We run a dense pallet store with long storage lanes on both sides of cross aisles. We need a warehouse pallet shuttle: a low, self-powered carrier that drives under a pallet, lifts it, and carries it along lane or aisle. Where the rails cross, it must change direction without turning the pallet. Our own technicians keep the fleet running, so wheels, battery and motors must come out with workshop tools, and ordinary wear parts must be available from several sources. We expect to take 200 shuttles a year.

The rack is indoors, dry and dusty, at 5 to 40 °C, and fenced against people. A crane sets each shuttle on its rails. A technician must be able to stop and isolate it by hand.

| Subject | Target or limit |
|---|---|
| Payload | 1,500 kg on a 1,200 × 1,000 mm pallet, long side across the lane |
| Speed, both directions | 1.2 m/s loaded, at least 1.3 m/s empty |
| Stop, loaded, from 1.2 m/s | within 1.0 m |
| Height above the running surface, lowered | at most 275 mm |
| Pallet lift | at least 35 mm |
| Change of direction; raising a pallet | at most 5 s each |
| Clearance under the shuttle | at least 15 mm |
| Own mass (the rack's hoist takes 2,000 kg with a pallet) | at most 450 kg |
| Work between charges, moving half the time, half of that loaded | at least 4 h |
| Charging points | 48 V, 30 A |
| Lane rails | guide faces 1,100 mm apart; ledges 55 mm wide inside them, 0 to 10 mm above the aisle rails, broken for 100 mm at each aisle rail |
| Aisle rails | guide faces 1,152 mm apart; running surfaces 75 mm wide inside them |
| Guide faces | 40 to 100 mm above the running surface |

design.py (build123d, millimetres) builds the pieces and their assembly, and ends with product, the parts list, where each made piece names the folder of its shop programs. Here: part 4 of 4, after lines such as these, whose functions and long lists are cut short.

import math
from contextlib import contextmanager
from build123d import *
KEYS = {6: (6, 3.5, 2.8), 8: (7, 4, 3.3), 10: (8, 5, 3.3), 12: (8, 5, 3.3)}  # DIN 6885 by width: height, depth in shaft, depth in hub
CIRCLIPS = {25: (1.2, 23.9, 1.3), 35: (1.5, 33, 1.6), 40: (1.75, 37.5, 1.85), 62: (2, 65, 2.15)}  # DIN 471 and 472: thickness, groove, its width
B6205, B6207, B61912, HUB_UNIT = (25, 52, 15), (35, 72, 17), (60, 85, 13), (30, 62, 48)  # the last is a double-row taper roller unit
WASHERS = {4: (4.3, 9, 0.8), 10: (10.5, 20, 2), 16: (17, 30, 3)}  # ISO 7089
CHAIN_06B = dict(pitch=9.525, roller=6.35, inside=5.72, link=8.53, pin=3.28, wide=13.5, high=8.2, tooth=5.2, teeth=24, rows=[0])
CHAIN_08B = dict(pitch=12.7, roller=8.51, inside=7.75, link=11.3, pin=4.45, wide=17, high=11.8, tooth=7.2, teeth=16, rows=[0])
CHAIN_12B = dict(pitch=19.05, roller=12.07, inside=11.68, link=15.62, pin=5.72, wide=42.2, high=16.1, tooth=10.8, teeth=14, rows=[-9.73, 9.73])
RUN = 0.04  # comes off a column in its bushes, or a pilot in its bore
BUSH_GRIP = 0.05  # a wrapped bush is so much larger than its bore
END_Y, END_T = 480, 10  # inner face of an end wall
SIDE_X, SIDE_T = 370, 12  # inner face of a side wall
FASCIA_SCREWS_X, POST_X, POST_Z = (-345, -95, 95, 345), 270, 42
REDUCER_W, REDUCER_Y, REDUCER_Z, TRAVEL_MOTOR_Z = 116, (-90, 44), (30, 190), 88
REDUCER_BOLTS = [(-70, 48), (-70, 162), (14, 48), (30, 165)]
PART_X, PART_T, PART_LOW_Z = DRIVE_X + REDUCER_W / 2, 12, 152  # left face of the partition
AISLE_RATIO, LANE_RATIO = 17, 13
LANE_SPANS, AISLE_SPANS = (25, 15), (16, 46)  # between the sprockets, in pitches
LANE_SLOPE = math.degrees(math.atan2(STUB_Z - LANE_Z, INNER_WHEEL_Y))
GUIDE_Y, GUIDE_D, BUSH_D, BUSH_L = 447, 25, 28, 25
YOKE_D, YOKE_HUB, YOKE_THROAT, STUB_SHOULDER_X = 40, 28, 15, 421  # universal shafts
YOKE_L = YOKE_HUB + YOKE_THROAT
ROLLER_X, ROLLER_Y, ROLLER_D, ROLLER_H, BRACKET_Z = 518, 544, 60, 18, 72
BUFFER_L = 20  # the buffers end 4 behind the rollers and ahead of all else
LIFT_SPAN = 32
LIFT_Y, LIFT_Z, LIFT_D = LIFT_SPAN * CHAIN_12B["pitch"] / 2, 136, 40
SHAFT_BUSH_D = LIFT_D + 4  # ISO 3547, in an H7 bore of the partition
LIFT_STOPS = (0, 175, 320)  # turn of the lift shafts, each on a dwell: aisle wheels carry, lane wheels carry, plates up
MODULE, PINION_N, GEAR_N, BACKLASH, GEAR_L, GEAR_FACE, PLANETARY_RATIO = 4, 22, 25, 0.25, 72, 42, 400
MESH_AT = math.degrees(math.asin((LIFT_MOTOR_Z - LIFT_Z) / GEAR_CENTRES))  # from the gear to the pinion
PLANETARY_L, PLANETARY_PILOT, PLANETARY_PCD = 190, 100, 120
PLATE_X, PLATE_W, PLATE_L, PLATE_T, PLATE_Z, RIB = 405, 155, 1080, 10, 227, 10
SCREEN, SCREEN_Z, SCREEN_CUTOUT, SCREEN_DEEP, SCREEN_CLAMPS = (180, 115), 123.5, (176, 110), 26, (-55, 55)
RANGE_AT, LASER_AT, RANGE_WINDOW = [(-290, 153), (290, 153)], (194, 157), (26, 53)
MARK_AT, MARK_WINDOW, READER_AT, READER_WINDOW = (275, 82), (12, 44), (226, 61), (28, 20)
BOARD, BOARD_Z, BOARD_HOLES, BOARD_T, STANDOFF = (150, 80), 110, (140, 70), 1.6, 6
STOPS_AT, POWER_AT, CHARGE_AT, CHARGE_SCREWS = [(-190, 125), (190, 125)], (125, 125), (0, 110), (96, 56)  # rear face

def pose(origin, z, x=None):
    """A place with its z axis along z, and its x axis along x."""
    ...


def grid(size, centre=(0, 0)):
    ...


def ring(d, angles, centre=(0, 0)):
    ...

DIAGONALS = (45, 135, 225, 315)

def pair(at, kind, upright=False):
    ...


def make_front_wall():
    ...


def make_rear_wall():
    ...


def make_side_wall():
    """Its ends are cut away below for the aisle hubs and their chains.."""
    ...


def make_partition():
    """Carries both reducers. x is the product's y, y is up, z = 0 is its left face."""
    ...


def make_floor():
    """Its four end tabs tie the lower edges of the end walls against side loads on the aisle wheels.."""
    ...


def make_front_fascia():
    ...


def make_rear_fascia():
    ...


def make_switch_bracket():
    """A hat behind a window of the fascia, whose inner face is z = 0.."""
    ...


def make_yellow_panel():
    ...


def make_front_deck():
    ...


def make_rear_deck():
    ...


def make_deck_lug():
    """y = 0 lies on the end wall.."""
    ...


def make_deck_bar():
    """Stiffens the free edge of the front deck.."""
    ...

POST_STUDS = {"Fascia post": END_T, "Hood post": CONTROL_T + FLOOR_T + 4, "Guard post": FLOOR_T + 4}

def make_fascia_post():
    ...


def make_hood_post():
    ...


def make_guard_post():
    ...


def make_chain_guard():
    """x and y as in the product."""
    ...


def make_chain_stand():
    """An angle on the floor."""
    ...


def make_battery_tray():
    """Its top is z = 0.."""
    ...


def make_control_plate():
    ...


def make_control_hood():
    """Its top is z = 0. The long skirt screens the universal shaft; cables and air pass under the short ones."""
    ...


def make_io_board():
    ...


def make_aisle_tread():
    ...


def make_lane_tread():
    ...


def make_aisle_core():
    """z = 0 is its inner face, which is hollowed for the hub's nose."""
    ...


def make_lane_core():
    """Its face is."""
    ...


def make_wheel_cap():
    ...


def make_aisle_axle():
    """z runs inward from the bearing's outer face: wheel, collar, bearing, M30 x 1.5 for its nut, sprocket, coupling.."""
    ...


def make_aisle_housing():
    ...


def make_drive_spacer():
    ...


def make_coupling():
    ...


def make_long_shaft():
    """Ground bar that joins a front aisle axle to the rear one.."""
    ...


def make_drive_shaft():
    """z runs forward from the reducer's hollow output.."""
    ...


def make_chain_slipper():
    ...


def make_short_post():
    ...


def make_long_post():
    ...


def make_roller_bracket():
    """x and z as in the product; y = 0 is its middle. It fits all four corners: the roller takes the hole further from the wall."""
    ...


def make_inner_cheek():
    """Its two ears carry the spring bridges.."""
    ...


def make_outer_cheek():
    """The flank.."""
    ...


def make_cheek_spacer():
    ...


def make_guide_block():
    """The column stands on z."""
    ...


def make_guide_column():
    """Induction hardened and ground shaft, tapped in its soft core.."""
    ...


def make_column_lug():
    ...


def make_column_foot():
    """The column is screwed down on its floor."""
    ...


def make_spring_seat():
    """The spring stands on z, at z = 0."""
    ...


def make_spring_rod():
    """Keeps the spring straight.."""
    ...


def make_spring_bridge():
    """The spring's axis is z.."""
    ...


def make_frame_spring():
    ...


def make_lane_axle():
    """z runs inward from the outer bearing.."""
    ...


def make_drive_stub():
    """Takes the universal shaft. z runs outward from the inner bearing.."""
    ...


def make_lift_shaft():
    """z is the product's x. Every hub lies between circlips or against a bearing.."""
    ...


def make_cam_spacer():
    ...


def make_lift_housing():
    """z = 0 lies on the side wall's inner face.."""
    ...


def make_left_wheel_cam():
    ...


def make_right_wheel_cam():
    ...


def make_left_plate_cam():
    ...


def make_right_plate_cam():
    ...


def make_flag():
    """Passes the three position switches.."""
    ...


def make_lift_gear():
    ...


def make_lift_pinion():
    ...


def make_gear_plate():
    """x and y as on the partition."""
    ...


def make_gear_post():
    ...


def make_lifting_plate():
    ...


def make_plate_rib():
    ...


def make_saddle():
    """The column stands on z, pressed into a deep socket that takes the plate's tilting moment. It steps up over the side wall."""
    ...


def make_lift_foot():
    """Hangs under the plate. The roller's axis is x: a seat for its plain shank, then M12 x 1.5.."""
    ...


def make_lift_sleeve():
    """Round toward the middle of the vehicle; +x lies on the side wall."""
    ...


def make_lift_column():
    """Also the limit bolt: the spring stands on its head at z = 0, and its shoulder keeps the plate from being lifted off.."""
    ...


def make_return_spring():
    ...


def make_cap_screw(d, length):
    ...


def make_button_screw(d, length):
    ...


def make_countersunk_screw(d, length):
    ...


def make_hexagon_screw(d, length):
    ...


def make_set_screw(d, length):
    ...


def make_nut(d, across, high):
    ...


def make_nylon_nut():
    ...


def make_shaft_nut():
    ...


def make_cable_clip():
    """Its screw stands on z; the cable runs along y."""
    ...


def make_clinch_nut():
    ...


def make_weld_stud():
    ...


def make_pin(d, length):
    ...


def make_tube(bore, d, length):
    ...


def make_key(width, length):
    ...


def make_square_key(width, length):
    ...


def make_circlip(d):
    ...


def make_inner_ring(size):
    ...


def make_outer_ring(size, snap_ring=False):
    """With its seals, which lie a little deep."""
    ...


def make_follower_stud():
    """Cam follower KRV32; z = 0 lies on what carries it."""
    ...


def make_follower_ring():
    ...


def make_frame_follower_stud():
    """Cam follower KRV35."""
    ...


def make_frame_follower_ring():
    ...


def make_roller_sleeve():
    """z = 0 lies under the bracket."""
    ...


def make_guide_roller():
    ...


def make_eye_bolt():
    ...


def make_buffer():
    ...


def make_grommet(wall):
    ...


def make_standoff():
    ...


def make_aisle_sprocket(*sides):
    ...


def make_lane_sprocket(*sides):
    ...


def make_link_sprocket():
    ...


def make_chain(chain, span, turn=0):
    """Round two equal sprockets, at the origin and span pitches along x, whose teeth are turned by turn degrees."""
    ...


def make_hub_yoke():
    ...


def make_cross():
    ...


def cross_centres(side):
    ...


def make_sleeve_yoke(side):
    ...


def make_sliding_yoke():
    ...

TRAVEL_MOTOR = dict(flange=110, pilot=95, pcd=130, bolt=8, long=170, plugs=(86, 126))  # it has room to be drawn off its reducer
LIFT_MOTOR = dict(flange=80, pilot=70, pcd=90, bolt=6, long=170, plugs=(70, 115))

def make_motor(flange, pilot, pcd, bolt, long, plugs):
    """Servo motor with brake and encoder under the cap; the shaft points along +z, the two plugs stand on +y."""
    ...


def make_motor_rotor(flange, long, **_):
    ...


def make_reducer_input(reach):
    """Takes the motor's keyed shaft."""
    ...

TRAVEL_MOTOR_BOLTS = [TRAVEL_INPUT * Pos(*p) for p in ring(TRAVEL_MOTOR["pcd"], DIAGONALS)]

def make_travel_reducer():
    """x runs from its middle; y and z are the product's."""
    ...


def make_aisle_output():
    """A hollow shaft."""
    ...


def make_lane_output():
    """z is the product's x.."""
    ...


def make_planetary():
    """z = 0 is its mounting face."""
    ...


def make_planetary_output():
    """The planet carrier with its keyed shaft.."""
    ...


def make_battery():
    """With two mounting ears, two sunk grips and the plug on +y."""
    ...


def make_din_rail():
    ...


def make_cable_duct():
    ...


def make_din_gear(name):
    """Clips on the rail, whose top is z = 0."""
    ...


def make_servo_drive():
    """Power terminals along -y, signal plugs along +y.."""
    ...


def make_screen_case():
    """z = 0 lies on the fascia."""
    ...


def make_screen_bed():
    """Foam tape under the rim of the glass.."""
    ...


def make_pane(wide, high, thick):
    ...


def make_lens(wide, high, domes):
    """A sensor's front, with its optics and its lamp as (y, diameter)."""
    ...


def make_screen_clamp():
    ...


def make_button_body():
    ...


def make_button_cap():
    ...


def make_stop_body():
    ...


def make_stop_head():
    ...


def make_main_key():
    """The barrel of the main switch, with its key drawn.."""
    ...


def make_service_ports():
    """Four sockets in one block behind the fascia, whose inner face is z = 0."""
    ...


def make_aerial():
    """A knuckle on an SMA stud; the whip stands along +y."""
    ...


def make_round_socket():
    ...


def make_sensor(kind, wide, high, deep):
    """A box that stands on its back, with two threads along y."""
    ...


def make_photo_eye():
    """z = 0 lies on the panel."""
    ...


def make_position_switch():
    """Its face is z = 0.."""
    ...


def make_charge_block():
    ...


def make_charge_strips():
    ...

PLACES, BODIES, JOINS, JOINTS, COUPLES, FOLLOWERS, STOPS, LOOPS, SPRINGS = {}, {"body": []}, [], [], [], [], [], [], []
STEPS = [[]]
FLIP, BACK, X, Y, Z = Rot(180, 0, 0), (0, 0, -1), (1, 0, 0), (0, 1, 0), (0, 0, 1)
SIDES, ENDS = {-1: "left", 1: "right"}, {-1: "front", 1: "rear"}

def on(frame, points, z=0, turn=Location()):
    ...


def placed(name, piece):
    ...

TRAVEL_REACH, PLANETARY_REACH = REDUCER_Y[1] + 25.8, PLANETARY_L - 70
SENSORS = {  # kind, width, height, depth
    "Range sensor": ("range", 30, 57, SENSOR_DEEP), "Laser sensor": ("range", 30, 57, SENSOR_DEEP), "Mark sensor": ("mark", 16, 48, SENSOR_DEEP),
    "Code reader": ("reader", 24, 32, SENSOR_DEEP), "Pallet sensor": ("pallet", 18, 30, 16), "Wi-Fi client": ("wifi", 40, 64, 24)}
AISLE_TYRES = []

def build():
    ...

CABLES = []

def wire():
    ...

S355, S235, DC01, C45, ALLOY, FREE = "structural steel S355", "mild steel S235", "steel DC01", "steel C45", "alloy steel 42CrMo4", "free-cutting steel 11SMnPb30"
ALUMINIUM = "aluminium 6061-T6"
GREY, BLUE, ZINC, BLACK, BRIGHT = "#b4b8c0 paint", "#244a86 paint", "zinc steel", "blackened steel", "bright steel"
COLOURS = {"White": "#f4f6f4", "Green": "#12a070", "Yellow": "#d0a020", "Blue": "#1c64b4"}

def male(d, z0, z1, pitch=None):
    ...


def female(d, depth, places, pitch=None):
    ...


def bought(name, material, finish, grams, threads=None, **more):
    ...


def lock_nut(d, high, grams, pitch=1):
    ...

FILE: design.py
def made_pieces():
    kinds = {
        (S355, GREY): ["Partition", "Front wall", "Rear wall", "Side wall", "Inner cheek", "Outer cheek"],
        (S355, "#c3c7cc paint"): ["Lifting plate", "Plate rib"],
        (S355, ZINC): ["Deck lug", "Deck bar", "Guide block", "Column lug", "Column foot", "Flag", "Gear plate", "Spring seat", "Spring bridge", "Roller bracket"],
        (S235, GREY): ["Floor", "Battery tray", "Chain guard"],
        (S235, ZINC): ["Chain stand"],
        (DC01, GREY): ["Front fascia", "Rear fascia", "Switch bracket"],
        (DC01, "#b9bcc4 paint"): ["Front deck", "Rear deck"],
        (DC01, "#ebb000 paint"): ["Yellow panel"],
        ("galvanised steel DX51D", ZINC): ["Control plate"],
        ("stainless steel 304", "stainless steel"): ["Control hood"],
        (FREE, ZINC): ["Fascia post", "Hood post", "Guard post", "Cheek spacer", "Gear post", "Short post", "Long post", "Wheel cap", "Cam spacer", "Drive spacer"],
        (C45, ZINC): ["Aisle core", "Lane core", "Aisle housing", "Lift housing"],
        (C45, BLACK): ["Coupling", "Lift foot"],
        (C45, BLUE): ["Saddle"],
        (C45, BRIGHT): ["Long shaft", "Drive shaft", "Lift column"],
        (ALLOY, BRIGHT): ["Aisle axle", "Lane axle", "Drive stub", "Lift shaft", "Lift gear", "Lift pinion",
                          "Left wheel cam", "Right wheel cam", "Left plate cam", "Right plate cam"],
        ("hardened shaft steel", BRIGHT): ["Guide column"],
        ("spring steel", BLACK): ["Return spring", "Frame spring"],
        (ALUMINIUM, BLUE): ["Lift sleeve"],
        ("acetal (POM)", "black plastic"): ["Chain slipper", "Spring rod"],
        ("TPU", "#6b5a48 plastic"): ["Aisle tread"],
        ("TPU", "#d8d2c0 plastic"): ["Lane tread"],
        ("FR4", "green"): ["IO board"]}
    pieces = {name: {"folder": name.lower().replace(" ", "_"), "material": material, "finish": finish}
              for (material, finish), names in kinds.items() for name in names}
    for name, stud in POST_STUDS.items():
        pieces[name]["threads"] = male(6, -stud, -2)
    for name in ("Front wall", "Rear wall"):
        pieces[name]["threads"] = female(6, END_T, [Pos(x, POST_Z, END_T) for x in (-POST_X, POST_X)])
    return pieces


def standard_pieces():
    norms = {"Screw": "ISO4762", "Deck screw": "ISO4762", "Button screw": "ISO7380", "Countersunk screw": "ISO10642", "Hexagon screw": "ISO4017",
             "Set screw": "ISO4026", "Nut": "ISO4032", "Thin nut": "ISO4035", "Nylon nut": "ISO7040", "Dowel": "ISO2338", "Clinch nut": "CLINCH", "Washer": "ISO7089"}
    pieces = {}
    for name in PLACES:
        kind, _, size = name.rpartition(" ")
        if kind in norms:
            pieces[name] = {"bought": f"{norms[kind]} {size}", "finish": BLACK if kind in ("Deck screw", "Set screw") else ZINC}
        elif kind in ("Key", "Square key"):
            width, length = map(int, size.split("x"))
            high, steel = KEYS[width][0], C45 if width < 10 else ALLOY
            pieces[name] = bought(f"parallel key DIN6885 {'A' if kind == 'Key' else 'B'} {width} x {high} x {length}, {steel}", steel, BRIGHT, round(0.0073 * width * high * length))
        elif kind == "Circlip":
            what = "bore circlip DIN 472" if size == "62" else "shaft circlip DIN 471"
            pieces[name] = bought(f"{what} {size} x {CIRCLIPS[int(size)][0]}", "spring steel", BLACK, round(int(size) ** 2 / 320), flexible=True)
    for size, suffix, grams in ((6205, "-2RS NR C3", 135), (6207, "-2RS C3", 290), (61912, "-2RS C3", 200)):
        for part, share in (("outer", 0.65), ("inner", 0.35)):
            pieces[f"Bearing {size} {part}"] = bought(f"ball bearing {size}{suffix}", "bearing steel 100Cr6", BRIGHT, round(share * grams))
    for part, grams in (("outer", 420), ("inner", 230)):
        pieces[f"Hub bearing {part}"] = bought("sealed double-row taper roller wheel bearing 30 x 62 x 48, preset", "bearing steel 100Cr6", BRIGHT, grams)
    pieces["Shaft nut M30"] = bought("self-locking slotted shaft nut M30x1.5", "steel", ZINC, 55, female(30, 9, [Pos(0, 0, 9)], 1.5))
    return pieces

def drive_pieces():
    travel, lift = "servo motor 48 V 1.2 kW, 3.8 N m, with 4 N m brake and encoder", "servo motor 48 V 750 W, 2.4 N m, with 3.2 N m brake and encoder"
    reducer, planetary = f"bevel-helical reducer with two outputs, {AISLE_RATIO}:1 and {LANE_RATIO}:1", f"three-stage planetary reducer {PLANETARY_RATIO}:1, 1,000 N m"
    case = female(8, 17, [at * FLIP for at in TRAVEL_MOTOR_BOLTS]) + female(10, 17, [pose((REDUCER_W / 2, y, z), X) for y, z in REDUCER_BOLTS])
    flanges = (female(10, 20, on(Location(), ring(PLANETARY_PCD, [a - MESH_AT for a in DIAGONALS])))
               + female(6, 15, on(Location(), ring(LIFT_MOTOR["pcd"], DIAGONALS), -PLANETARY_L, FLIP)))
    follower, frame_follower, roller = "cam follower KRV32 PP", "cam follower KRV35 PP", "guide roller 60 x 18, polyurethane on a ball bearing"
    lining = "mild steel strip with sintered bronze and PTFE lining"
    pieces = {
        "Travel motor": bought(travel, "aluminium", "#2a2c30 paint", 5800), "Travel rotor": bought(travel, "steel", BRIGHT, 1700),
        "Lift motor": bought(lift, "aluminium", "#2a2c30 paint", 2900), "Lift rotor": bought(lift, "steel", BRIGHT, 800),
        "Travel reducer": bought(reducer, "aluminium", "aluminium", 11500, case), "Travel input": bought(reducer, "steel", BRIGHT, 400),
        "Aisle output": bought(reducer, "steel", BRIGHT, 900), "Lane output": bought(reducer, "steel", BRIGHT, 2100),
        "Planetary reducer": bought(planetary, "steel", "#3a3d42 paint", 13000, flanges), "Planetary input": bought(planetary, "steel", BRIGHT, 500),
        "Planetary output": bought(planetary, "steel", BRIGHT, 3900),
        "Sprocket": bought("sprocket 08B-1, 16 teeth, bore 25, keyway 8", C45, BLACK, 320),
        "Twin sprocket": bought("double sprocket for two 08B-1 chains, 16 teeth, bore 25, keyway 8", C45, BLACK, 410),
        "Lane sprocket": bought("sprocket 06B-1, 24 teeth, bore 25, keyway 8", C45, BLACK, 340),
        "Lane twin sprocket": bought("double sprocket for two 06B-1 chains, 24 teeth, bore 25, keyway 8", C45, BLACK, 450),
        "Link sprocket": bought("sprocket 12B-2, 14 teeth, bore 40, keyway 12", C45, BLACK, 980),
        "Link chain": bought(f"roller chain 12B-2, duplex, {2 * LIFT_SPAN + CHAIN_12B['teeth']} pitches", "steel", "grey steel", 3400),
        "Follower stud": bought(follower, "bearing steel 100Cr6", BRIGHT, 45, male(12, -24, -11, 1.5)),
        "Follower ring": bought(follower, "bearing steel 100Cr6", BRIGHT, 58),
        "Frame follower stud": bought(frame_follower, "bearing steel 100Cr6", BRIGHT, 95, male(16, -32.5, -15.5, 1.5)),
        "Frame follower ring": bought(frame_follower, "bearing steel 100Cr6", BRIGHT, 75),
        "Roller sleeve": bought(roller, "steel", ZINC, 25), "Guide roller": bought(roller, "polyurethane", "#3c3a38 plastic", 110),
        "Column bush": bought("wrapped composite bush 25 x 28 x 25", lining, "tin-plated steel", 24),
        "Shaft bush": bought("wrapped composite bush 40 x 44 x 12", lining, "tin-plated steel", 24),
        "Eye bolt": bought("eye bolt DIN580 M8, 140 kg", "forged steel C15E", ZINC, 47, male(8, -13, 0)),
        "Buffer": bought(f"rubber buffer 25 x {BUFFER_L} with an M6 stud", "rubber", "black rubber", 18, male(6, -14, 0))}
    for names, spans, size, kind, grams in ((("Left aisle", "Right aisle"), AISLE_SPANS, "08B", CHAIN_08B, 8.9), (("Long lane", "Short lane"), LANE_SPANS, "06B", CHAIN_06B, 3.9)):
        for name, span in zip(names, spans):
            links = 2 * span + kind["teeth"]
            pieces[f"{name} chain"] = bought(f"roller chain {size}-1, simplex, {links} pitches", "steel", "grey steel", round(grams * links))
    for s, side in SIDES.items():
        inner, outer = cross_centres(s)
        span = abs(outer.X - inner.X)
        name = f"telescopic universal shaft, 40 across, {span + 2 * YOKE_L:.0f} long"
        screw = female(6, 10, [pose((0, YOKE_D / 2, YOKE_HUB / 2 - YOKE_L), Y)])
        for part, grams, threads in (("hub yoke", 220, screw), ("cross", 70, None), ("sleeve yoke", round(40 + 2.6 * span), None), ("sliding yoke", 190, None)):
            pieces[f"{side.title()} {part}"] = bought(name, "steel", BRIGHT, grams, threads)
    return pieces


def electric_pieces():
    dark, pale = "black plastic", "#c9ccd0 plastic"
    screen, stop, pad = "touch screen 7 inch, 24 V 8 W", "emergency stop 22 mm, two break contacts", "charging contact block, two poles, 48 V 30 A"
    main = "key switch 22 mm, two make contacts, key free when off"
    pieces = {
        "Battery": bought("LiFePO4 battery 48 V 45 Ah with protection board, fuse, thermistor, main relay with key input and switched charging port", "steel", "#d9d9de paint", 16000),
        "DIN rail": bought("mounting rail EN 60715, 35 x 7.5", "steel", ZINC, 90),
        "Cable duct": bought("slotted cable duct 30 x 25", "PVC", "#8a8e92 plastic", 35),
        "Breaker": bought("DC circuit breaker, two poles, 50 A", "PA6", pale, 240),
        "Fuse terminal": bought("fuse terminal with a 10 A fuse, 80 V DC", "PA6", dark, 25),
        "Contactor": bought("DC contactor 48 V 80 A, coil 24 V", "PA6", dark, 420),
        "Converter": bought("DC converter 48 V to 24 V, 10 A", "aluminium", "aluminium", 600),
        "Safety relay": bought("two-channel safety relay 24 V with instant and delayed contacts", "PA6", "#e0b800 plastic", 190),
        "PLC": bought("PLC 24 V with CANopen, RS485 and Ethernet", "PC-ABS", "#4a5058 plastic", 430),
        "Servo drive": bought("servo drive 48 V, 35 A, 80 A peak, with brake output and CANopen", "aluminium", "#2a2c30 paint", 650),
        "Screen case": bought(screen, "PC-ABS", GREY, 480, female(4, 9, [pose((x, 0, -SCREEN_DEEP), BACK) for x in SCREEN_CLAMPS])),
        "Screen glass": bought(screen, "glass", "#f4f8ff plastic", 55), "Screen bed": bought(screen, "foam", "black rubber", 1),
        "Screen clamp": bought(screen, "steel", ZINC, 35),
        "Stop button": bought(stop, "PA6", "#e0b800 plastic", 35, male(22, -13, 0, 1)), "Stop head": bought(stop, "PA6", "#c0281e plastic", 10),
        "Main switch": bought(main, "PA6", dark, 45, male(22, -13, 0, 1)), "Main switch barrel": bought(main, "brass", "nickel", 12),
        "Cable clip": bought("nylon cable clip for a 4 mm cable and an M5 screw", "PA6", dark, 1),
        "Charging block": bought(pad, "PA6", dark, 160, female(4, 8, on(Location(), grid(CHARGE_SCREWS), 0, FLIP))),
        "Charging strips": bought(pad, "copper", "copper", 150),
        "Service ports": bought("panel block of four USB sockets", "PA6", "#70747a plastic", 25),
        "Aerial": bought("whip aerial 2.4 GHz on an SMA bulkhead", "TPE", dark, 18, male(6.35, -10, 0, 0.706)),
        "Aerial nut": bought("thin panel nut 1/4-36", "brass", "nickel", 0.35, female(6.35, 1.8, [Pos(0, 0, 1.8)], 0.706)),
        "Round socket": bought("panel socket M12, five poles, for the hand pendant", "brass", "nickel", 14, male(12, -18, 0, 1)),
        "Photo-eye": bought("diffuse photo-eye M18, 24 V PNP", "PBT", dark, 25, male(18, -24, 0, 1)),
        "Position switch": bought("inductive switch M12, 4 mm, 24 V PNP", "brass", "nickel", 22, male(12, 0, 32, 1)),
        "Weld stud": bought("weld stud M4 x 10, ISO 13918 PT", S235, "copper plated steel", 0.9, male(4, 2, 10)),
        "Standoff": bought("hexagon standoff M3 x 6, male and female", "brass", "nickel", 1.5, male(3, -6, 0) + female(3, 5, [Pos(0, 0, STANDOFF)])),
        "Wall grommet": bought("rubber grommet 20 x 15 for a 10 mm wall", "rubber", "black rubber", 3),
        "Side grommet": bought("rubber grommet 20 x 15 for a 12 mm wall", "rubber", "black rubber", 3),
        **{f"Lock nut M{d}": lock_nut(d, high, grams) for (d, (_, high)), grams in zip(LOCK_NUTS.items(), (0.9, 2, 8, 4))}}
    for name, what, grams, lens, tint in (
            ("Range sensor", "time-of-flight range sensor 24 V, 4 m", 120, "Range lens", "#4a2420"),
            ("Laser sensor", "laser positioning sensor 24 V, RS485", 130, "Laser lens", "#e8641c"),
            ("Mark sensor", "rail-mark photo sensor 24 V", 50, "Mark lens", "#5a2418"),
            ("Code reader", "position code reader 24 V, RS485", 60, "Reader lens", "#3a3a44"),
            ("Pallet sensor", "pallet photo sensor 24 V", 15, "Pallet lens", "#4a2420"), ("Wi-Fi client", "Wi-Fi client 24 V 3 W", 80, None, None)):
        pieces[name] = bought(what, "PBT", dark, grams, female(4, 8, on(Location(), pair((0, 0), SENSORS[name][0], True), 0, FLIP)))
        if lens:
            pieces[lens] = bought(what, "acrylic", f"{tint} plastic", 1)
    for colour, tint in COLOURS.items():
        name = f"lit push button 16 mm, 24 V, {colour.lower()}"
        pieces[f"{colour} button"] = bought(name, "stainless steel", "stainless steel", 16, male(16, -15, 0, 1))
        pieces[f"{colour} button cap"] = bought(name, "PC", f"{tint} plastic", 1)
    return pieces


LOCK_NUTS = {12: (14, 2), 16: (19, 2.5), 18: (24, 4), 22: (25, 3)}  # across flats, thickness

if __name__ == "__main__":
    build()
    wire()
    assembly = Compound(children=[
        *[at * piece for at, piece in placed("Partition", make_partition())],  # Partition
        *[at * piece for at, piece in placed("Drive shaft", make_drive_shaft())],  # Drive shaft
        *[at * piece for at, piece in placed("Drive spacer", make_drive_spacer())],  # Drive spacer
        *[at * piece for at, piece in placed("Lift pinion", make_lift_pinion())],  # Lift pinion
        *[at * piece for at, piece in placed("Front wall", make_front_wall())],  # Front wall
        *[at * piece for at, piece in placed("Deck lug", make_deck_lug())],  # Deck lug
        *[at * piece for at, piece in placed("Fascia post", make_fascia_post())],  # Fascia post
        *[at * piece for at, piece in placed("Cheek spacer", make_cheek_spacer())],  # Cheek spacer
        *[at * piece for at, piece in placed("Chain slipper", make_chain_slipper())],  # Chain slipper
        *[at * piece for at, piece in placed("Short post", make_short_post())],  # Short post
        *[at * piece for at, piece in placed("Long post", make_long_post())],  # Long post
        *[at * piece for at, piece in placed("Chain stand", make_chain_stand())],  # Chain stand
        *[at * piece for at, piece in placed("IO board", make_io_board())],  # IO board
        *[at * piece for at, piece in placed("Rear wall", make_rear_wall())],  # Rear wall
        *[at * piece for at, piece in placed("Lift shaft", make_lift_shaft())],  # Lift shaft
        *[at * piece for at, piece in placed("Flag", make_flag())],  # Flag
        *[at * piece for at, piece in placed("Left plate cam", make_left_plate_cam())],  # Left plate cam
        *[at * piece for at, piece in placed("Right plate cam", make_right_plate_cam())],  # Right plate cam
        *[at * piece for at, piece in placed("Lift gear", make_lift_gear())],  # Lift gear
        *[at * piece for at, piece in placed("Gear post", make_gear_post())],  # Gear post
        *[at * piece for at, piece in placed("Gear plate", make_gear_plate())],  # Gear plate
        *[at * piece for at, piece in placed("Side wall", make_side_wall())],  # Side wall
        *[at * piece for at, piece in placed("Lift housing", make_lift_housing())],  # Lift housing
        *[at * piece for at, piece in placed("Lift sleeve", make_lift_sleeve())],  # Lift sleeve
        *[at * piece for at, piece in placed("Spring seat", make_spring_seat())],  # Spring seat
        *[at * piece for at, piece in placed("Spring rod", make_spring_rod())],  # Spring rod
        *[at * piece for at, piece in placed("Return spring", make_return_spring())],  # Return spring
        *[at * piece for at, piece in placed("Lift column", make_lift_column())],  # Lift column
        *[at * piece for at, piece in placed("Saddle", make_saddle())],  # Saddle
        *[at * piece for at, piece in placed("Floor", make_floor())],  # Floor
        *[at * piece for at, piece in placed("Cam spacer", make_cam_spacer())],  # Cam spacer
        *[at * piece for at, piece in placed("Left wheel cam", make_left_wheel_cam())],  # Left wheel cam
        *[at * piece for at, piece in placed("Right wheel cam", make_right_wheel_cam())],  # Right wheel cam
        *[at * piece for at, piece in placed("Aisle housing", make_aisle_housing())],  # Aisle housing
        *[at * piece for at, piece in placed("Aisle axle", make_aisle_axle())],  # Aisle axle
        *[at * piece for at, piece in placed("Coupling", make_coupling())],  # Coupling
        *[at * piece for at, piece in placed("Long shaft", make_long_shaft())],  # Long shaft
        *[at * piece for at, piece in placed("Column lug", make_column_lug())],  # Column lug
        *[at * piece for at, piece in placed("Column foot", make_column_foot())],  # Column foot
        *[at * piece for at, piece in placed("Outer cheek", make_outer_cheek())],  # Outer cheek
        *[at * piece for at, piece in placed("Lane axle", make_lane_axle())],  # Lane axle
        *[at * piece for at, piece in placed("Guide block", make_guide_block())],  # Guide block
        *[at * piece for at, piece in placed("Inner cheek", make_inner_cheek())],  # Inner cheek
        *[at * piece for at, piece in placed("Drive stub", make_drive_stub())],  # Drive stub
        *[at * piece for at, piece in placed("Guide column", make_guide_column())],  # Guide column
        *[at * piece for at, piece in placed("Frame spring", make_frame_spring())],  # Frame spring
        *[at * piece for at, piece in placed("Spring bridge", make_spring_bridge())],  # Spring bridge
        *[at * piece for at, piece in placed("Lane core", make_lane_core())],  # Lane core
        *[at * piece for at, piece in placed("Lane tread", make_lane_tread())],  # Lane tread
        *[at * piece for at, piece in placed("Wheel cap", make_wheel_cap())],  # Wheel cap
        *[at * piece for at, piece in placed("Aisle core", make_aisle_core())],  # Aisle core
        *[at * piece for at, piece in placed("Aisle tread", make_aisle_tread())],  # Aisle tread
        *[at * piece for at, piece in placed("Roller bracket", make_roller_bracket())],  # Roller bracket
        *[at * piece for at, piece in placed("Control plate", make_control_plate())],  # Control plate
        *[at * piece for at, piece in placed("Hood post", make_hood_post())],  # Hood post
        *[at * piece for at, piece in placed("Battery tray", make_battery_tray())],  # Battery tray
        *[at * piece for at, piece in placed("Front fascia", make_front_fascia())],  # Front fascia
        *[at * piece for at, piece in placed("Yellow panel", make_yellow_panel())],  # Yellow panel
        *[at * piece for at, piece in placed("Rear fascia", make_rear_fascia())],  # Rear fascia
        *[at * piece for at, piece in placed("Switch bracket", make_switch_bracket())],  # Switch bracket
        *[at * piece for at, piece in placed("Guard post", make_guard_post())],  # Guard post
        *[at * piece for at, piece in placed("Chain guard", make_chain_guard())],  # Chain guard
        *[at * piece for at, piece in placed("Control hood", make_control_hood())],  # Control hood
        *[at * piece for at, piece in placed("Front deck", make_front_deck())],  # Front deck
        *[at * piece for at, piece in placed("Deck bar", make_deck_bar())],  # Deck bar
        *[at * piece for at, piece in placed("Rear deck", make_rear_deck())],  # Rear deck
        *[at * piece for at, piece in placed("Lifting plate", make_lifting_plate())],  # Lifting plate
        *[at * piece for at, piece in placed("Plate rib", make_plate_rib())],  # Plate rib
        *[at * piece for at, piece in placed("Lift foot", make_lift_foot())],  # Lift foot
        *[at * piece for at, piece in placed("Aerial", make_aerial())],  # Aerial
        *[at * piece for at, piece in placed("Aerial nut", make_nut(6.35, 7.9, 1.8))],  # Aerial nut
        *[at * piece for at, piece in placed("Aisle output", make_aisle_output())],  # Aisle output
        *[at * piece for at, piece in placed("Battery", make_battery())],  # Battery
        *[at * piece for at, piece in placed("Bearing 6205 inner", make_inner_ring(B6205))],  # Bearing 6205 inner
        *[at * piece for at, piece in placed("Bearing 6205 outer", make_outer_ring(B6205, True))],  # Bearing 6205 outer
        *[at * piece for at, piece in placed("Bearing 6207 inner", make_inner_ring(B6207))],  # Bearing 6207 inner
        *[at * piece for at, piece in placed("Bearing 6207 outer", make_outer_ring(B6207))],  # Bearing 6207 outer
        *[at * piece for at, piece in placed("Bearing 61912 inner", make_inner_ring(B61912))],  # Bearing 61912 inner
        *[at * piece for at, piece in placed("Bearing 61912 outer", make_outer_ring(B61912))],  # Bearing 61912 outer
        *[at * piece for at, piece in placed("Blue button", make_button_body())],  # Blue button
        *[at * piece for at, piece in placed("Blue button cap", make_button_cap())],  # Blue button cap
        *[at * piece for at, piece in placed("Breaker", make_din_gear("Breaker"))],  # Breaker
        *[at * piece for at, piece in placed("Buffer", make_buffer())],  # Buffer
        *[at * piece for at, piece in placed("Button screw M4x6", make_button_screw(4, 6))],  # Button screw M4x6
        *[at * piece for at, piece in placed("Button screw M4x8", make_button_screw(4, 8))],  # Button screw M4x8
        *[at * piece for at, piece in placed("Button screw M5x10", make_button_screw(5, 10))],  # Button screw M5x10
        *[at * piece for at, piece in placed("Button screw M6x10", make_button_screw(6, 10))],  # Button screw M6x10
        *[at * piece for at, piece in placed("Button screw M6x12", make_button_screw(6, 12))],  # Button screw M6x12
        *[at * piece for at, piece in placed("Cable clip", make_cable_clip())],  # Cable clip
        *[at * piece for at, piece in placed("Cable duct", make_cable_duct())],  # Cable duct
        *[at * piece for at, piece in placed("Charging block", make_charge_block())],  # Charging block
        *[at * piece for at, piece in placed("Charging strips", make_charge_strips())],  # Charging strips
        *[at * piece for at, piece in placed("Circlip 25", make_circlip(25))],  # Circlip 25
        *[at * piece for at, piece in placed("Circlip 35", make_circlip(35))],  # Circlip 35
        *[at * piece for at, piece in placed("Circlip 40", make_circlip(40))],  # Circlip 40
        *[at * piece for at, piece in placed("Circlip 62", make_circlip(62))],  # Circlip 62
        *[at * piece for at, piece in placed("Clinch nut M6", make_clinch_nut())],  # Clinch nut M6
        *[at * piece for at, piece in placed("Code reader", make_sensor(*SENSORS["Code reader"]))],  # Code reader
        *[at * piece for at, piece in placed("Column bush", make_tube(GUIDE_D + RUN, BUSH_D + BUSH_GRIP, BUSH_L))],  # Column bush
        *[at * piece for at, piece in placed("Contactor", make_din_gear("Contactor"))],  # Contactor
        *[at * piece for at, piece in placed("Converter", make_din_gear("Converter"))],  # Converter
        *[at * piece for at, piece in placed("Countersunk screw M10x25", make_countersunk_screw(10, 25))],  # Countersunk screw M10x25
        *[at * piece for at, piece in placed("Countersunk screw M6x20", make_countersunk_screw(6, 20))],  # Countersunk screw M6x20
        *[at * piece for at, piece in placed("Countersunk screw M8x20", make_countersunk_screw(8, 20))],  # Countersunk screw M8x20
        *[at * piece for at, piece in placed("Countersunk screw M8x30", make_countersunk_screw(8, 30))],  # Countersunk screw M8x30
        *[at * piece for at, piece in placed("DIN rail", make_din_rail())],  # DIN rail
        *[at * piece for at, piece in placed("Deck screw M8x12", make_cap_screw(8, 12))],  # Deck screw M8x12
        *[at * piece for at, piece in placed("Dowel 6x20", make_pin(6, 20))],  # Dowel 6x20
        *[at * piece for at, piece in placed("Eye bolt", make_eye_bolt())],  # Eye bolt
        *[at * piece for at, piece in placed("Follower ring", make_follower_ring())],  # Follower ring
        *[at * piece for at, piece in placed("Follower stud", make_follower_stud())],  # Follower stud
        *[at * piece for at, piece in placed("Frame follower ring", make_frame_follower_ring())],  # Frame follower ring
        *[at * piece for at, piece in placed("Frame follower stud", make_frame_follower_stud())],  # Frame follower stud
        *[at * piece for at, piece in placed("Fuse terminal", make_din_gear("Fuse terminal"))],  # Fuse terminal
        *[at * piece for at, piece in placed("Green button", make_button_body())],  # Green button
        *[at * piece for at, piece in placed("Green button cap", make_button_cap())],  # Green button cap
        *[at * piece for at, piece in placed("Guide roller", make_guide_roller())],  # Guide roller
        *[at * piece for at, piece in placed("Hexagon screw M10x25", make_hexagon_screw(10, 25))],  # Hexagon screw M10x25
        *[at * piece for at, piece in placed("Hexagon screw M10x45", make_hexagon_screw(10, 45))],  # Hexagon screw M10x45
        *[at * piece for at, piece in placed("Hexagon screw M8x10", make_hexagon_screw(8, 10))],  # Hexagon screw M8x10
        *[at * piece for at, piece in placed("Hub bearing inner", make_inner_ring(HUB_UNIT))],  # Hub bearing inner
        *[at * piece for at, piece in placed("Hub bearing outer", make_outer_ring(HUB_UNIT))],  # Hub bearing outer
        *[at * piece for at, piece in placed("Key 12x45", make_key(12, 45))],  # Key 12x45
        *[at * piece for at, piece in placed("Key 12x70", make_key(12, 70))],  # Key 12x70
        *[at * piece for at, piece in placed("Key 6x18", make_key(6, 18))],  # Key 6x18
        *[at * piece for at, piece in placed("Key 6x22", make_key(6, 22))],  # Key 6x22
        *[at * piece for at, piece in placed("Key 8x20", make_key(8, 20))],  # Key 8x20
        *[at * piece for at, piece in placed("Key 8x25", make_key(8, 25))],  # Key 8x25
        *[at * piece for at, piece in placed("Key 8x32", make_key(8, 32))],  # Key 8x32
        *[at * piece for at, piece in placed("Lane output", make_lane_output())],  # Lane output
        *[at * piece for at, piece in placed("Lane sprocket", make_lane_sprocket(-1))],  # Lane sprocket
        *[at * piece for at, piece in placed("Lane twin sprocket", make_lane_sprocket(-1, 1))],  # Lane twin sprocket
        *[at * piece for at, piece in placed("Laser lens", make_lens(*RANGE_WINDOW, [(-22, 6), (9, 16)]))],  # Laser lens
        *[at * piece for at, piece in placed("Laser sensor", make_sensor(*SENSORS["Laser sensor"]))],  # Laser sensor
        *[at * piece for at, piece in placed("Left aisle chain", make_chain(CHAIN_08B, AISLE_SPANS[0]))],  # Left aisle chain
        *[at * piece for at, piece in placed("Left cross", make_cross())],  # Left cross
        *[at * piece for at, piece in placed("Left hub yoke", make_hub_yoke())],  # Left hub yoke
        *[at * piece for at, piece in placed("Left sleeve yoke", make_sleeve_yoke(-1))],  # Left sleeve yoke
        *[at * piece for at, piece in placed("Left sliding yoke", make_sliding_yoke())],  # Left sliding yoke
        *[at * piece for at, piece in placed("Lift motor", make_motor(**LIFT_MOTOR))],  # Lift motor
        *[at * piece for at, piece in placed("Lift rotor", make_motor_rotor(**LIFT_MOTOR))],  # Lift rotor
        *[at * piece for at, piece in placed("Link chain", make_chain(CHAIN_12B, LIFT_SPAN))],  # Link chain
        *[at * piece for at, piece in placed("Link sprocket", make_link_sprocket())],  # Link sprocket
        *[at * piece for at, piece in placed("Lock nut M12", make_nut(12, *LOCK_NUTS[12]))],  # Lock nut M12
        *[at * piece for at, piece in placed("Lock nut M16", make_nut(16, *LOCK_NUTS[16]))],  # Lock nut M16
        *[at * piece for at, piece in placed("Lock nut M18", make_nut(18, *LOCK_NUTS[18]))],  # Lock nut M18
        *[at * piece for at, piece in placed("Lock nut M22", make_nut(22, *LOCK_NUTS[22]))],  # Lock nut M22
        *[at * piece for at, piece in placed("Long lane chain", make_chain(CHAIN_06B, LANE_SPANS[0], LANE_SLOPE))],  # Long lane chain
        *[at * piece for at, piece in placed("Main switch", make_stop_body())],  # Main switch
        *[at * piece for at, piece in placed("Main switch barrel", make_main_key())],  # Main switch barrel
        *[at * piece for at, piece in placed("Mark lens", make_lens(*MARK_WINDOW, [(0, 7)]))],  # Mark lens
        *[at * piece for at, piece in placed("Mark sensor", make_sensor(*SENSORS["Mark sensor"]))],  # Mark sensor
        *[at * piece for at, piece in placed("Nut M4", make_nut(4, 7, 3.2))],  # Nut M4
        *[at * piece for at, piece in placed("Nylon nut M10", make_nylon_nut())],  # Nylon nut M10
        *[at * piece for at, piece in placed("PLC", make_din_gear("PLC"))],  # PLC
        *[at * piece for at, piece in placed("Pallet lens", make_pane(10, 10, 1.5))],  # Pallet lens
        *[at * piece for at, piece in placed("Pallet sensor", make_sensor(*SENSORS["Pallet sensor"]))],  # Pallet sensor
        *[at * piece for at, piece in placed("Photo-eye", make_photo_eye())],  # Photo-eye
        *[at * piece for at, piece in placed("Planetary input", make_reducer_input(PLANETARY_REACH))],  # Planetary input
        *[at * piece for at, piece in placed("Planetary output", make_planetary_output())],  # Planetary output
        *[at * piece for at, piece in placed("Planetary reducer", make_planetary())],  # Planetary reducer
        *[at * piece for at, piece in placed("Position switch", make_position_switch())],  # Position switch
        *[at * piece for at, piece in placed("Range lens", make_lens(*RANGE_WINDOW, [(22, 6)]))],  # Range lens
        *[at * piece for at, piece in placed("Range sensor", make_sensor(*SENSORS["Range sensor"]))],  # Range sensor
        *[at * piece for at, piece in placed("Reader lens", make_pane(*READER_WINDOW[::-1], 0.8))],  # Reader lens
        *[at * piece for at, piece in placed("Right aisle chain", make_chain(CHAIN_08B, AISLE_SPANS[1]))],  # Right aisle chain
        *[at * piece for at, piece in placed("Right cross", make_cross())],  # Right cross
        *[at * piece for at, piece in placed("Right hub yoke", make_hub_yoke())],  # Right hub yoke
        *[at * piece for at, piece in placed("Right sleeve yoke", make_sleeve_yoke(1))],  # Right sleeve yoke
        *[at * piece for at, piece in placed("Right sliding yoke", make_sliding_yoke())],  # Right sliding yoke
        *[at * piece for at, piece in placed("Roller sleeve", make_roller_sleeve())],  # Roller sleeve
        *[at * piece for at, piece in placed("Round socket", make_round_socket())],  # Round socket
        *[at * piece for at, piece in placed("Safety relay", make_din_gear("Safety relay"))],  # Safety relay
        *[at * piece for at, piece in placed("Screen bed", make_screen_bed())],  # Screen bed
        *[at * piece for at, piece in placed("Screen case", make_screen_case())],  # Screen case
        *[at * piece for at, piece in placed("Screen clamp", make_screen_clamp())],  # Screen clamp
        *[at * piece for at, piece in placed("Screen glass", make_pane(*SCREEN, 1))],  # Screen glass
        *[at * piece for at, piece in placed("Screw M10x25", make_cap_screw(10, 25))],  # Screw M10x25
        *[at * piece for at, piece in placed("Screw M3x6", make_cap_screw(3, 6))],  # Screw M3x6
        *[at * piece for at, piece in placed("Screw M4x10", make_cap_screw(4, 10))],  # Screw M4x10
        *[at * piece for at, piece in placed("Screw M4x16", make_cap_screw(4, 16))],  # Screw M4x16
        *[at * piece for at, piece in placed("Screw M4x20", make_cap_screw(4, 20))],  # Screw M4x20
        *[at * piece for at, piece in placed("Screw M4x8", make_cap_screw(4, 8))],  # Screw M4x8
        *[at * piece for at, piece in placed("Screw M6x10", make_cap_screw(6, 10))],  # Screw M6x10
        *[at * piece for at, piece in placed("Screw M6x16", make_cap_screw(6, 16))],  # Screw M6x16
        *[at * piece for at, piece in placed("Screw M6x20", make_cap_screw(6, 20))],  # Screw M6x20
        *[at * piece for at, piece in placed("Screw M6x25", make_cap_screw(6, 25))],  # Screw M6x25
        *[at * piece for at, piece in placed("Screw M8x25", make_cap_screw(8, 25))],  # Screw M8x25
        *[at * piece for at, piece in placed("Screw M8x80", make_cap_screw(8, 80))],  # Screw M8x80
        *[at * piece for at, piece in placed("Service ports", make_service_ports())],  # Service ports
        *[at * piece for at, piece in placed("Servo drive", make_servo_drive())],  # Servo drive
        *[at * piece for at, piece in placed("Set screw M6x10", make_set_screw(6, 10))],  # Set screw M6x10
        *[at * piece for at, piece in placed("Set screw M6x6", make_set_screw(6, 6))],  # Set screw M6x6
        *[at * piece for at, piece in placed("Set screw M6x8", make_set_screw(6, 8))],  # Set screw M6x8
        *[at * piece for at, piece in placed("Shaft bush", make_tube(LIFT_D + RUN, SHAFT_BUSH_D + BUSH_GRIP, PART_T))],  # Shaft bush
        *[at * piece for at, piece in placed("Shaft nut M30", make_shaft_nut())],  # Shaft nut M30
        *[at * piece for at, piece in placed("Short lane chain", make_chain(CHAIN_06B, LANE_SPANS[1]))],  # Short lane chain
        *[at * piece for at, piece in placed("Side grommet", make_grommet(SIDE_T))],  # Side grommet
        *[at * piece for at, piece in placed("Sprocket", make_aisle_sprocket(-1))],  # Sprocket
        *[at * piece for at, piece in placed("Square key 10x20", make_square_key(10, 20))],  # Square key 10x20
        *[at * piece for at, piece in placed("Square key 12x18", make_square_key(12, 18))],  # Square key 12x18
        *[at * piece for at, piece in placed("Standoff", make_standoff())],  # Standoff
        *[at * piece for at, piece in placed("Stop button", make_stop_body())],  # Stop button
        *[at * piece for at, piece in placed("Stop head", make_stop_head())],  # Stop head
        *[at * piece for at, piece in placed("Thin nut M16x1.5", make_nut(16, 24, 8))],  # Thin nut M16x1.5
        *[at * piece for at, piece in placed("Travel input", make_reducer_input(TRAVEL_REACH))],  # Travel input
        *[at * piece for at, piece in placed("Travel motor", make_motor(**TRAVEL_MOTOR))],  # Travel motor
        *[at * piece for at, piece in placed("Travel reducer", make_travel_reducer())],  # Travel reducer
        *[at * piece for at, piece in placed("Travel rotor", make_motor_rotor(**TRAVEL_MOTOR))],  # Travel rotor
        *[at * piece for at, piece in placed("Twin sprocket", make_aisle_sprocket(-1, 1))],  # Twin sprocket
        *[at * piece for at, piece in placed("Wall grommet", make_grommet(END_T))],  # Wall grommet
        *[at * piece for at, piece in placed("Washer M4", make_tube(*WASHERS[4]))],  # Washer M4
        *[at * piece for at, piece in placed("Washer M10", make_tube(*WASHERS[10]))],  # Washer M10
        *[at * piece for at, piece in placed("Washer M16", make_tube(*WASHERS[16]))],  # Washer M16
        *[at * piece for at, piece in placed("Weld stud", make_weld_stud())],  # Weld stud
        *[at * piece for at, piece in placed("White button", make_button_body())],  # White button
        *[at * piece for at, piece in placed("White button cap", make_button_cap())],  # White button cap
        *[at * piece for at, piece in placed("Wi-Fi client", make_sensor(*SENSORS["Wi-Fi client"]))],  # Wi-Fi client
        *[at * piece for at, piece in placed("Yellow button", make_button_body())],  # Yellow button
        *[at * piece for at, piece in placed("Yellow button cap", make_button_cap())],  # Yellow button cap
    ])
    product = {
        "name": "Four-way pallet shuttle",
        "yearly": 200,
        "pieces": {**made_pieces(), **standard_pieces(), **drive_pieces(), **electric_pieces()},
        "bodies": BODIES,
        "joins": JOINS,
        "joints": JOINTS,
        "loops": LOOPS,
        "couples": COUPLES,
        "followers": FOLLOWERS,
        "stops": STOPS,
        "springs": SPRINGS,
        "rolls": {"along": X, "wheels": AISLE_TYRES, "driven_by": "right aisle wheels"},
        # Travel: 3.8 N m x 17 x 0.85. Lift: 2.4 N m x 400 x 25 / 22 x 0.8. Both motors run at 3,000 rpm.
        # Loaded travel, held to 1.2 m/s, takes 29 N m, and 74 while it speeds up; the drive stops it in 0.8 m, and the flank sensors see 4 m.
        # The two sets of cams rise one after the other. With the pallet on and 0.15 of friction in the guides, the wheel cams take 540 N m
        # and the plate cams 500; the link chain then carries 6.3 kN. On a dwell the load doesn't turn the shafts.
        "drives": [{"joint": "aisle travel", "by": ["Travel motor-1", "Travel rotor-1"], "rated": 55, "peak": 110, "speed": 1058, "brake": True},
                   {"joint": "lift", "by": ["Lift motor-1", "Lift rotor-1"], "rated": 870, "peak": 1100, "speed": 39.6, "brake": True}],
        "tools": [{"on": f"Lifting plate-{k}", "at": [s * PLATE_X, 0, PLATE_Z + PLATE_T], "payload_kg": 750} for k, s in enumerate(SIDES, 1)],
        "carries": [{"on": ["Lifting plate-1", "Lifting plate-2"], "newtons": 14715}],
        # 48 V, battery, 30 A and 90 A in pulses -> 50 A breaker (2 x 10 mm2) -> contactor -> both servo drives (6 mm2); the two motors never run together.
        #   The key switch on the rear face opens the battery's main relay, and with it every rail.
        #   Travel motor, 30 A and 60 A peak (4 x 6 mm2), and lift motor, 20 A and 25 A peak (4 x 2.5 mm2): the orange cable of each drive,
        #   with the 24 V brake pair. Encoders: the green ones.
        #   Charging block, 30 A (2 x 6 mm2) -> the battery's charging port, which is dead until a charger is on it.
        # 24 V, converter, 10 A, fed ahead of the contactor through a 10 A fuse -> safety relay, PLC, brake outputs, and by the grey trunks (with RS485) both IO boards, 1.5 A each.
        #   Front board: two range sensors, two pallet sensors, mark sensor, three position switches, eight lit buttons, screen and Wi-Fi client;
        #   laser, code reader and pendant socket hang on its RS485. Rear board: the same first six sensors and the start button; its other sockets stay empty.
        #   PLC: the two flank range sensors, the battery's RS485, CANopen to the drives, Ethernet to screen, Wi-Fi client and aerials.
        #   Both stop buttons in series, two channels (yellow cable) -> safety relay. Its instant contacts make the drives brake at full torque;
        #   1.5 s later its delayed ones drop the contactor and the drives' torque, and the brakes close at rest (stop category 1).
        # 5 V: a regulator on each IO board, 50 mA.
        "cables": CABLES,
        "order": STEPS[0],
        "show": [{"move": {"aisle travel": turn, "lift": LIFT_STOPS[stop]}, "seconds": seconds}
                 for turn, stop, seconds in ((360, 0, 1.2), (360, 1, 1.2), (360, 2, 1.1), (360, 0, 1.6), (0, 0, 1.2))],
        "spec": {"grams": 380000, "size": [2 * ROLLER_X + ROLLER_D, 2 * ROLLER_Y + ROLLER_D, PLATE_Z + PLATE_T], "volts": 48, "watts": 1200},
    }
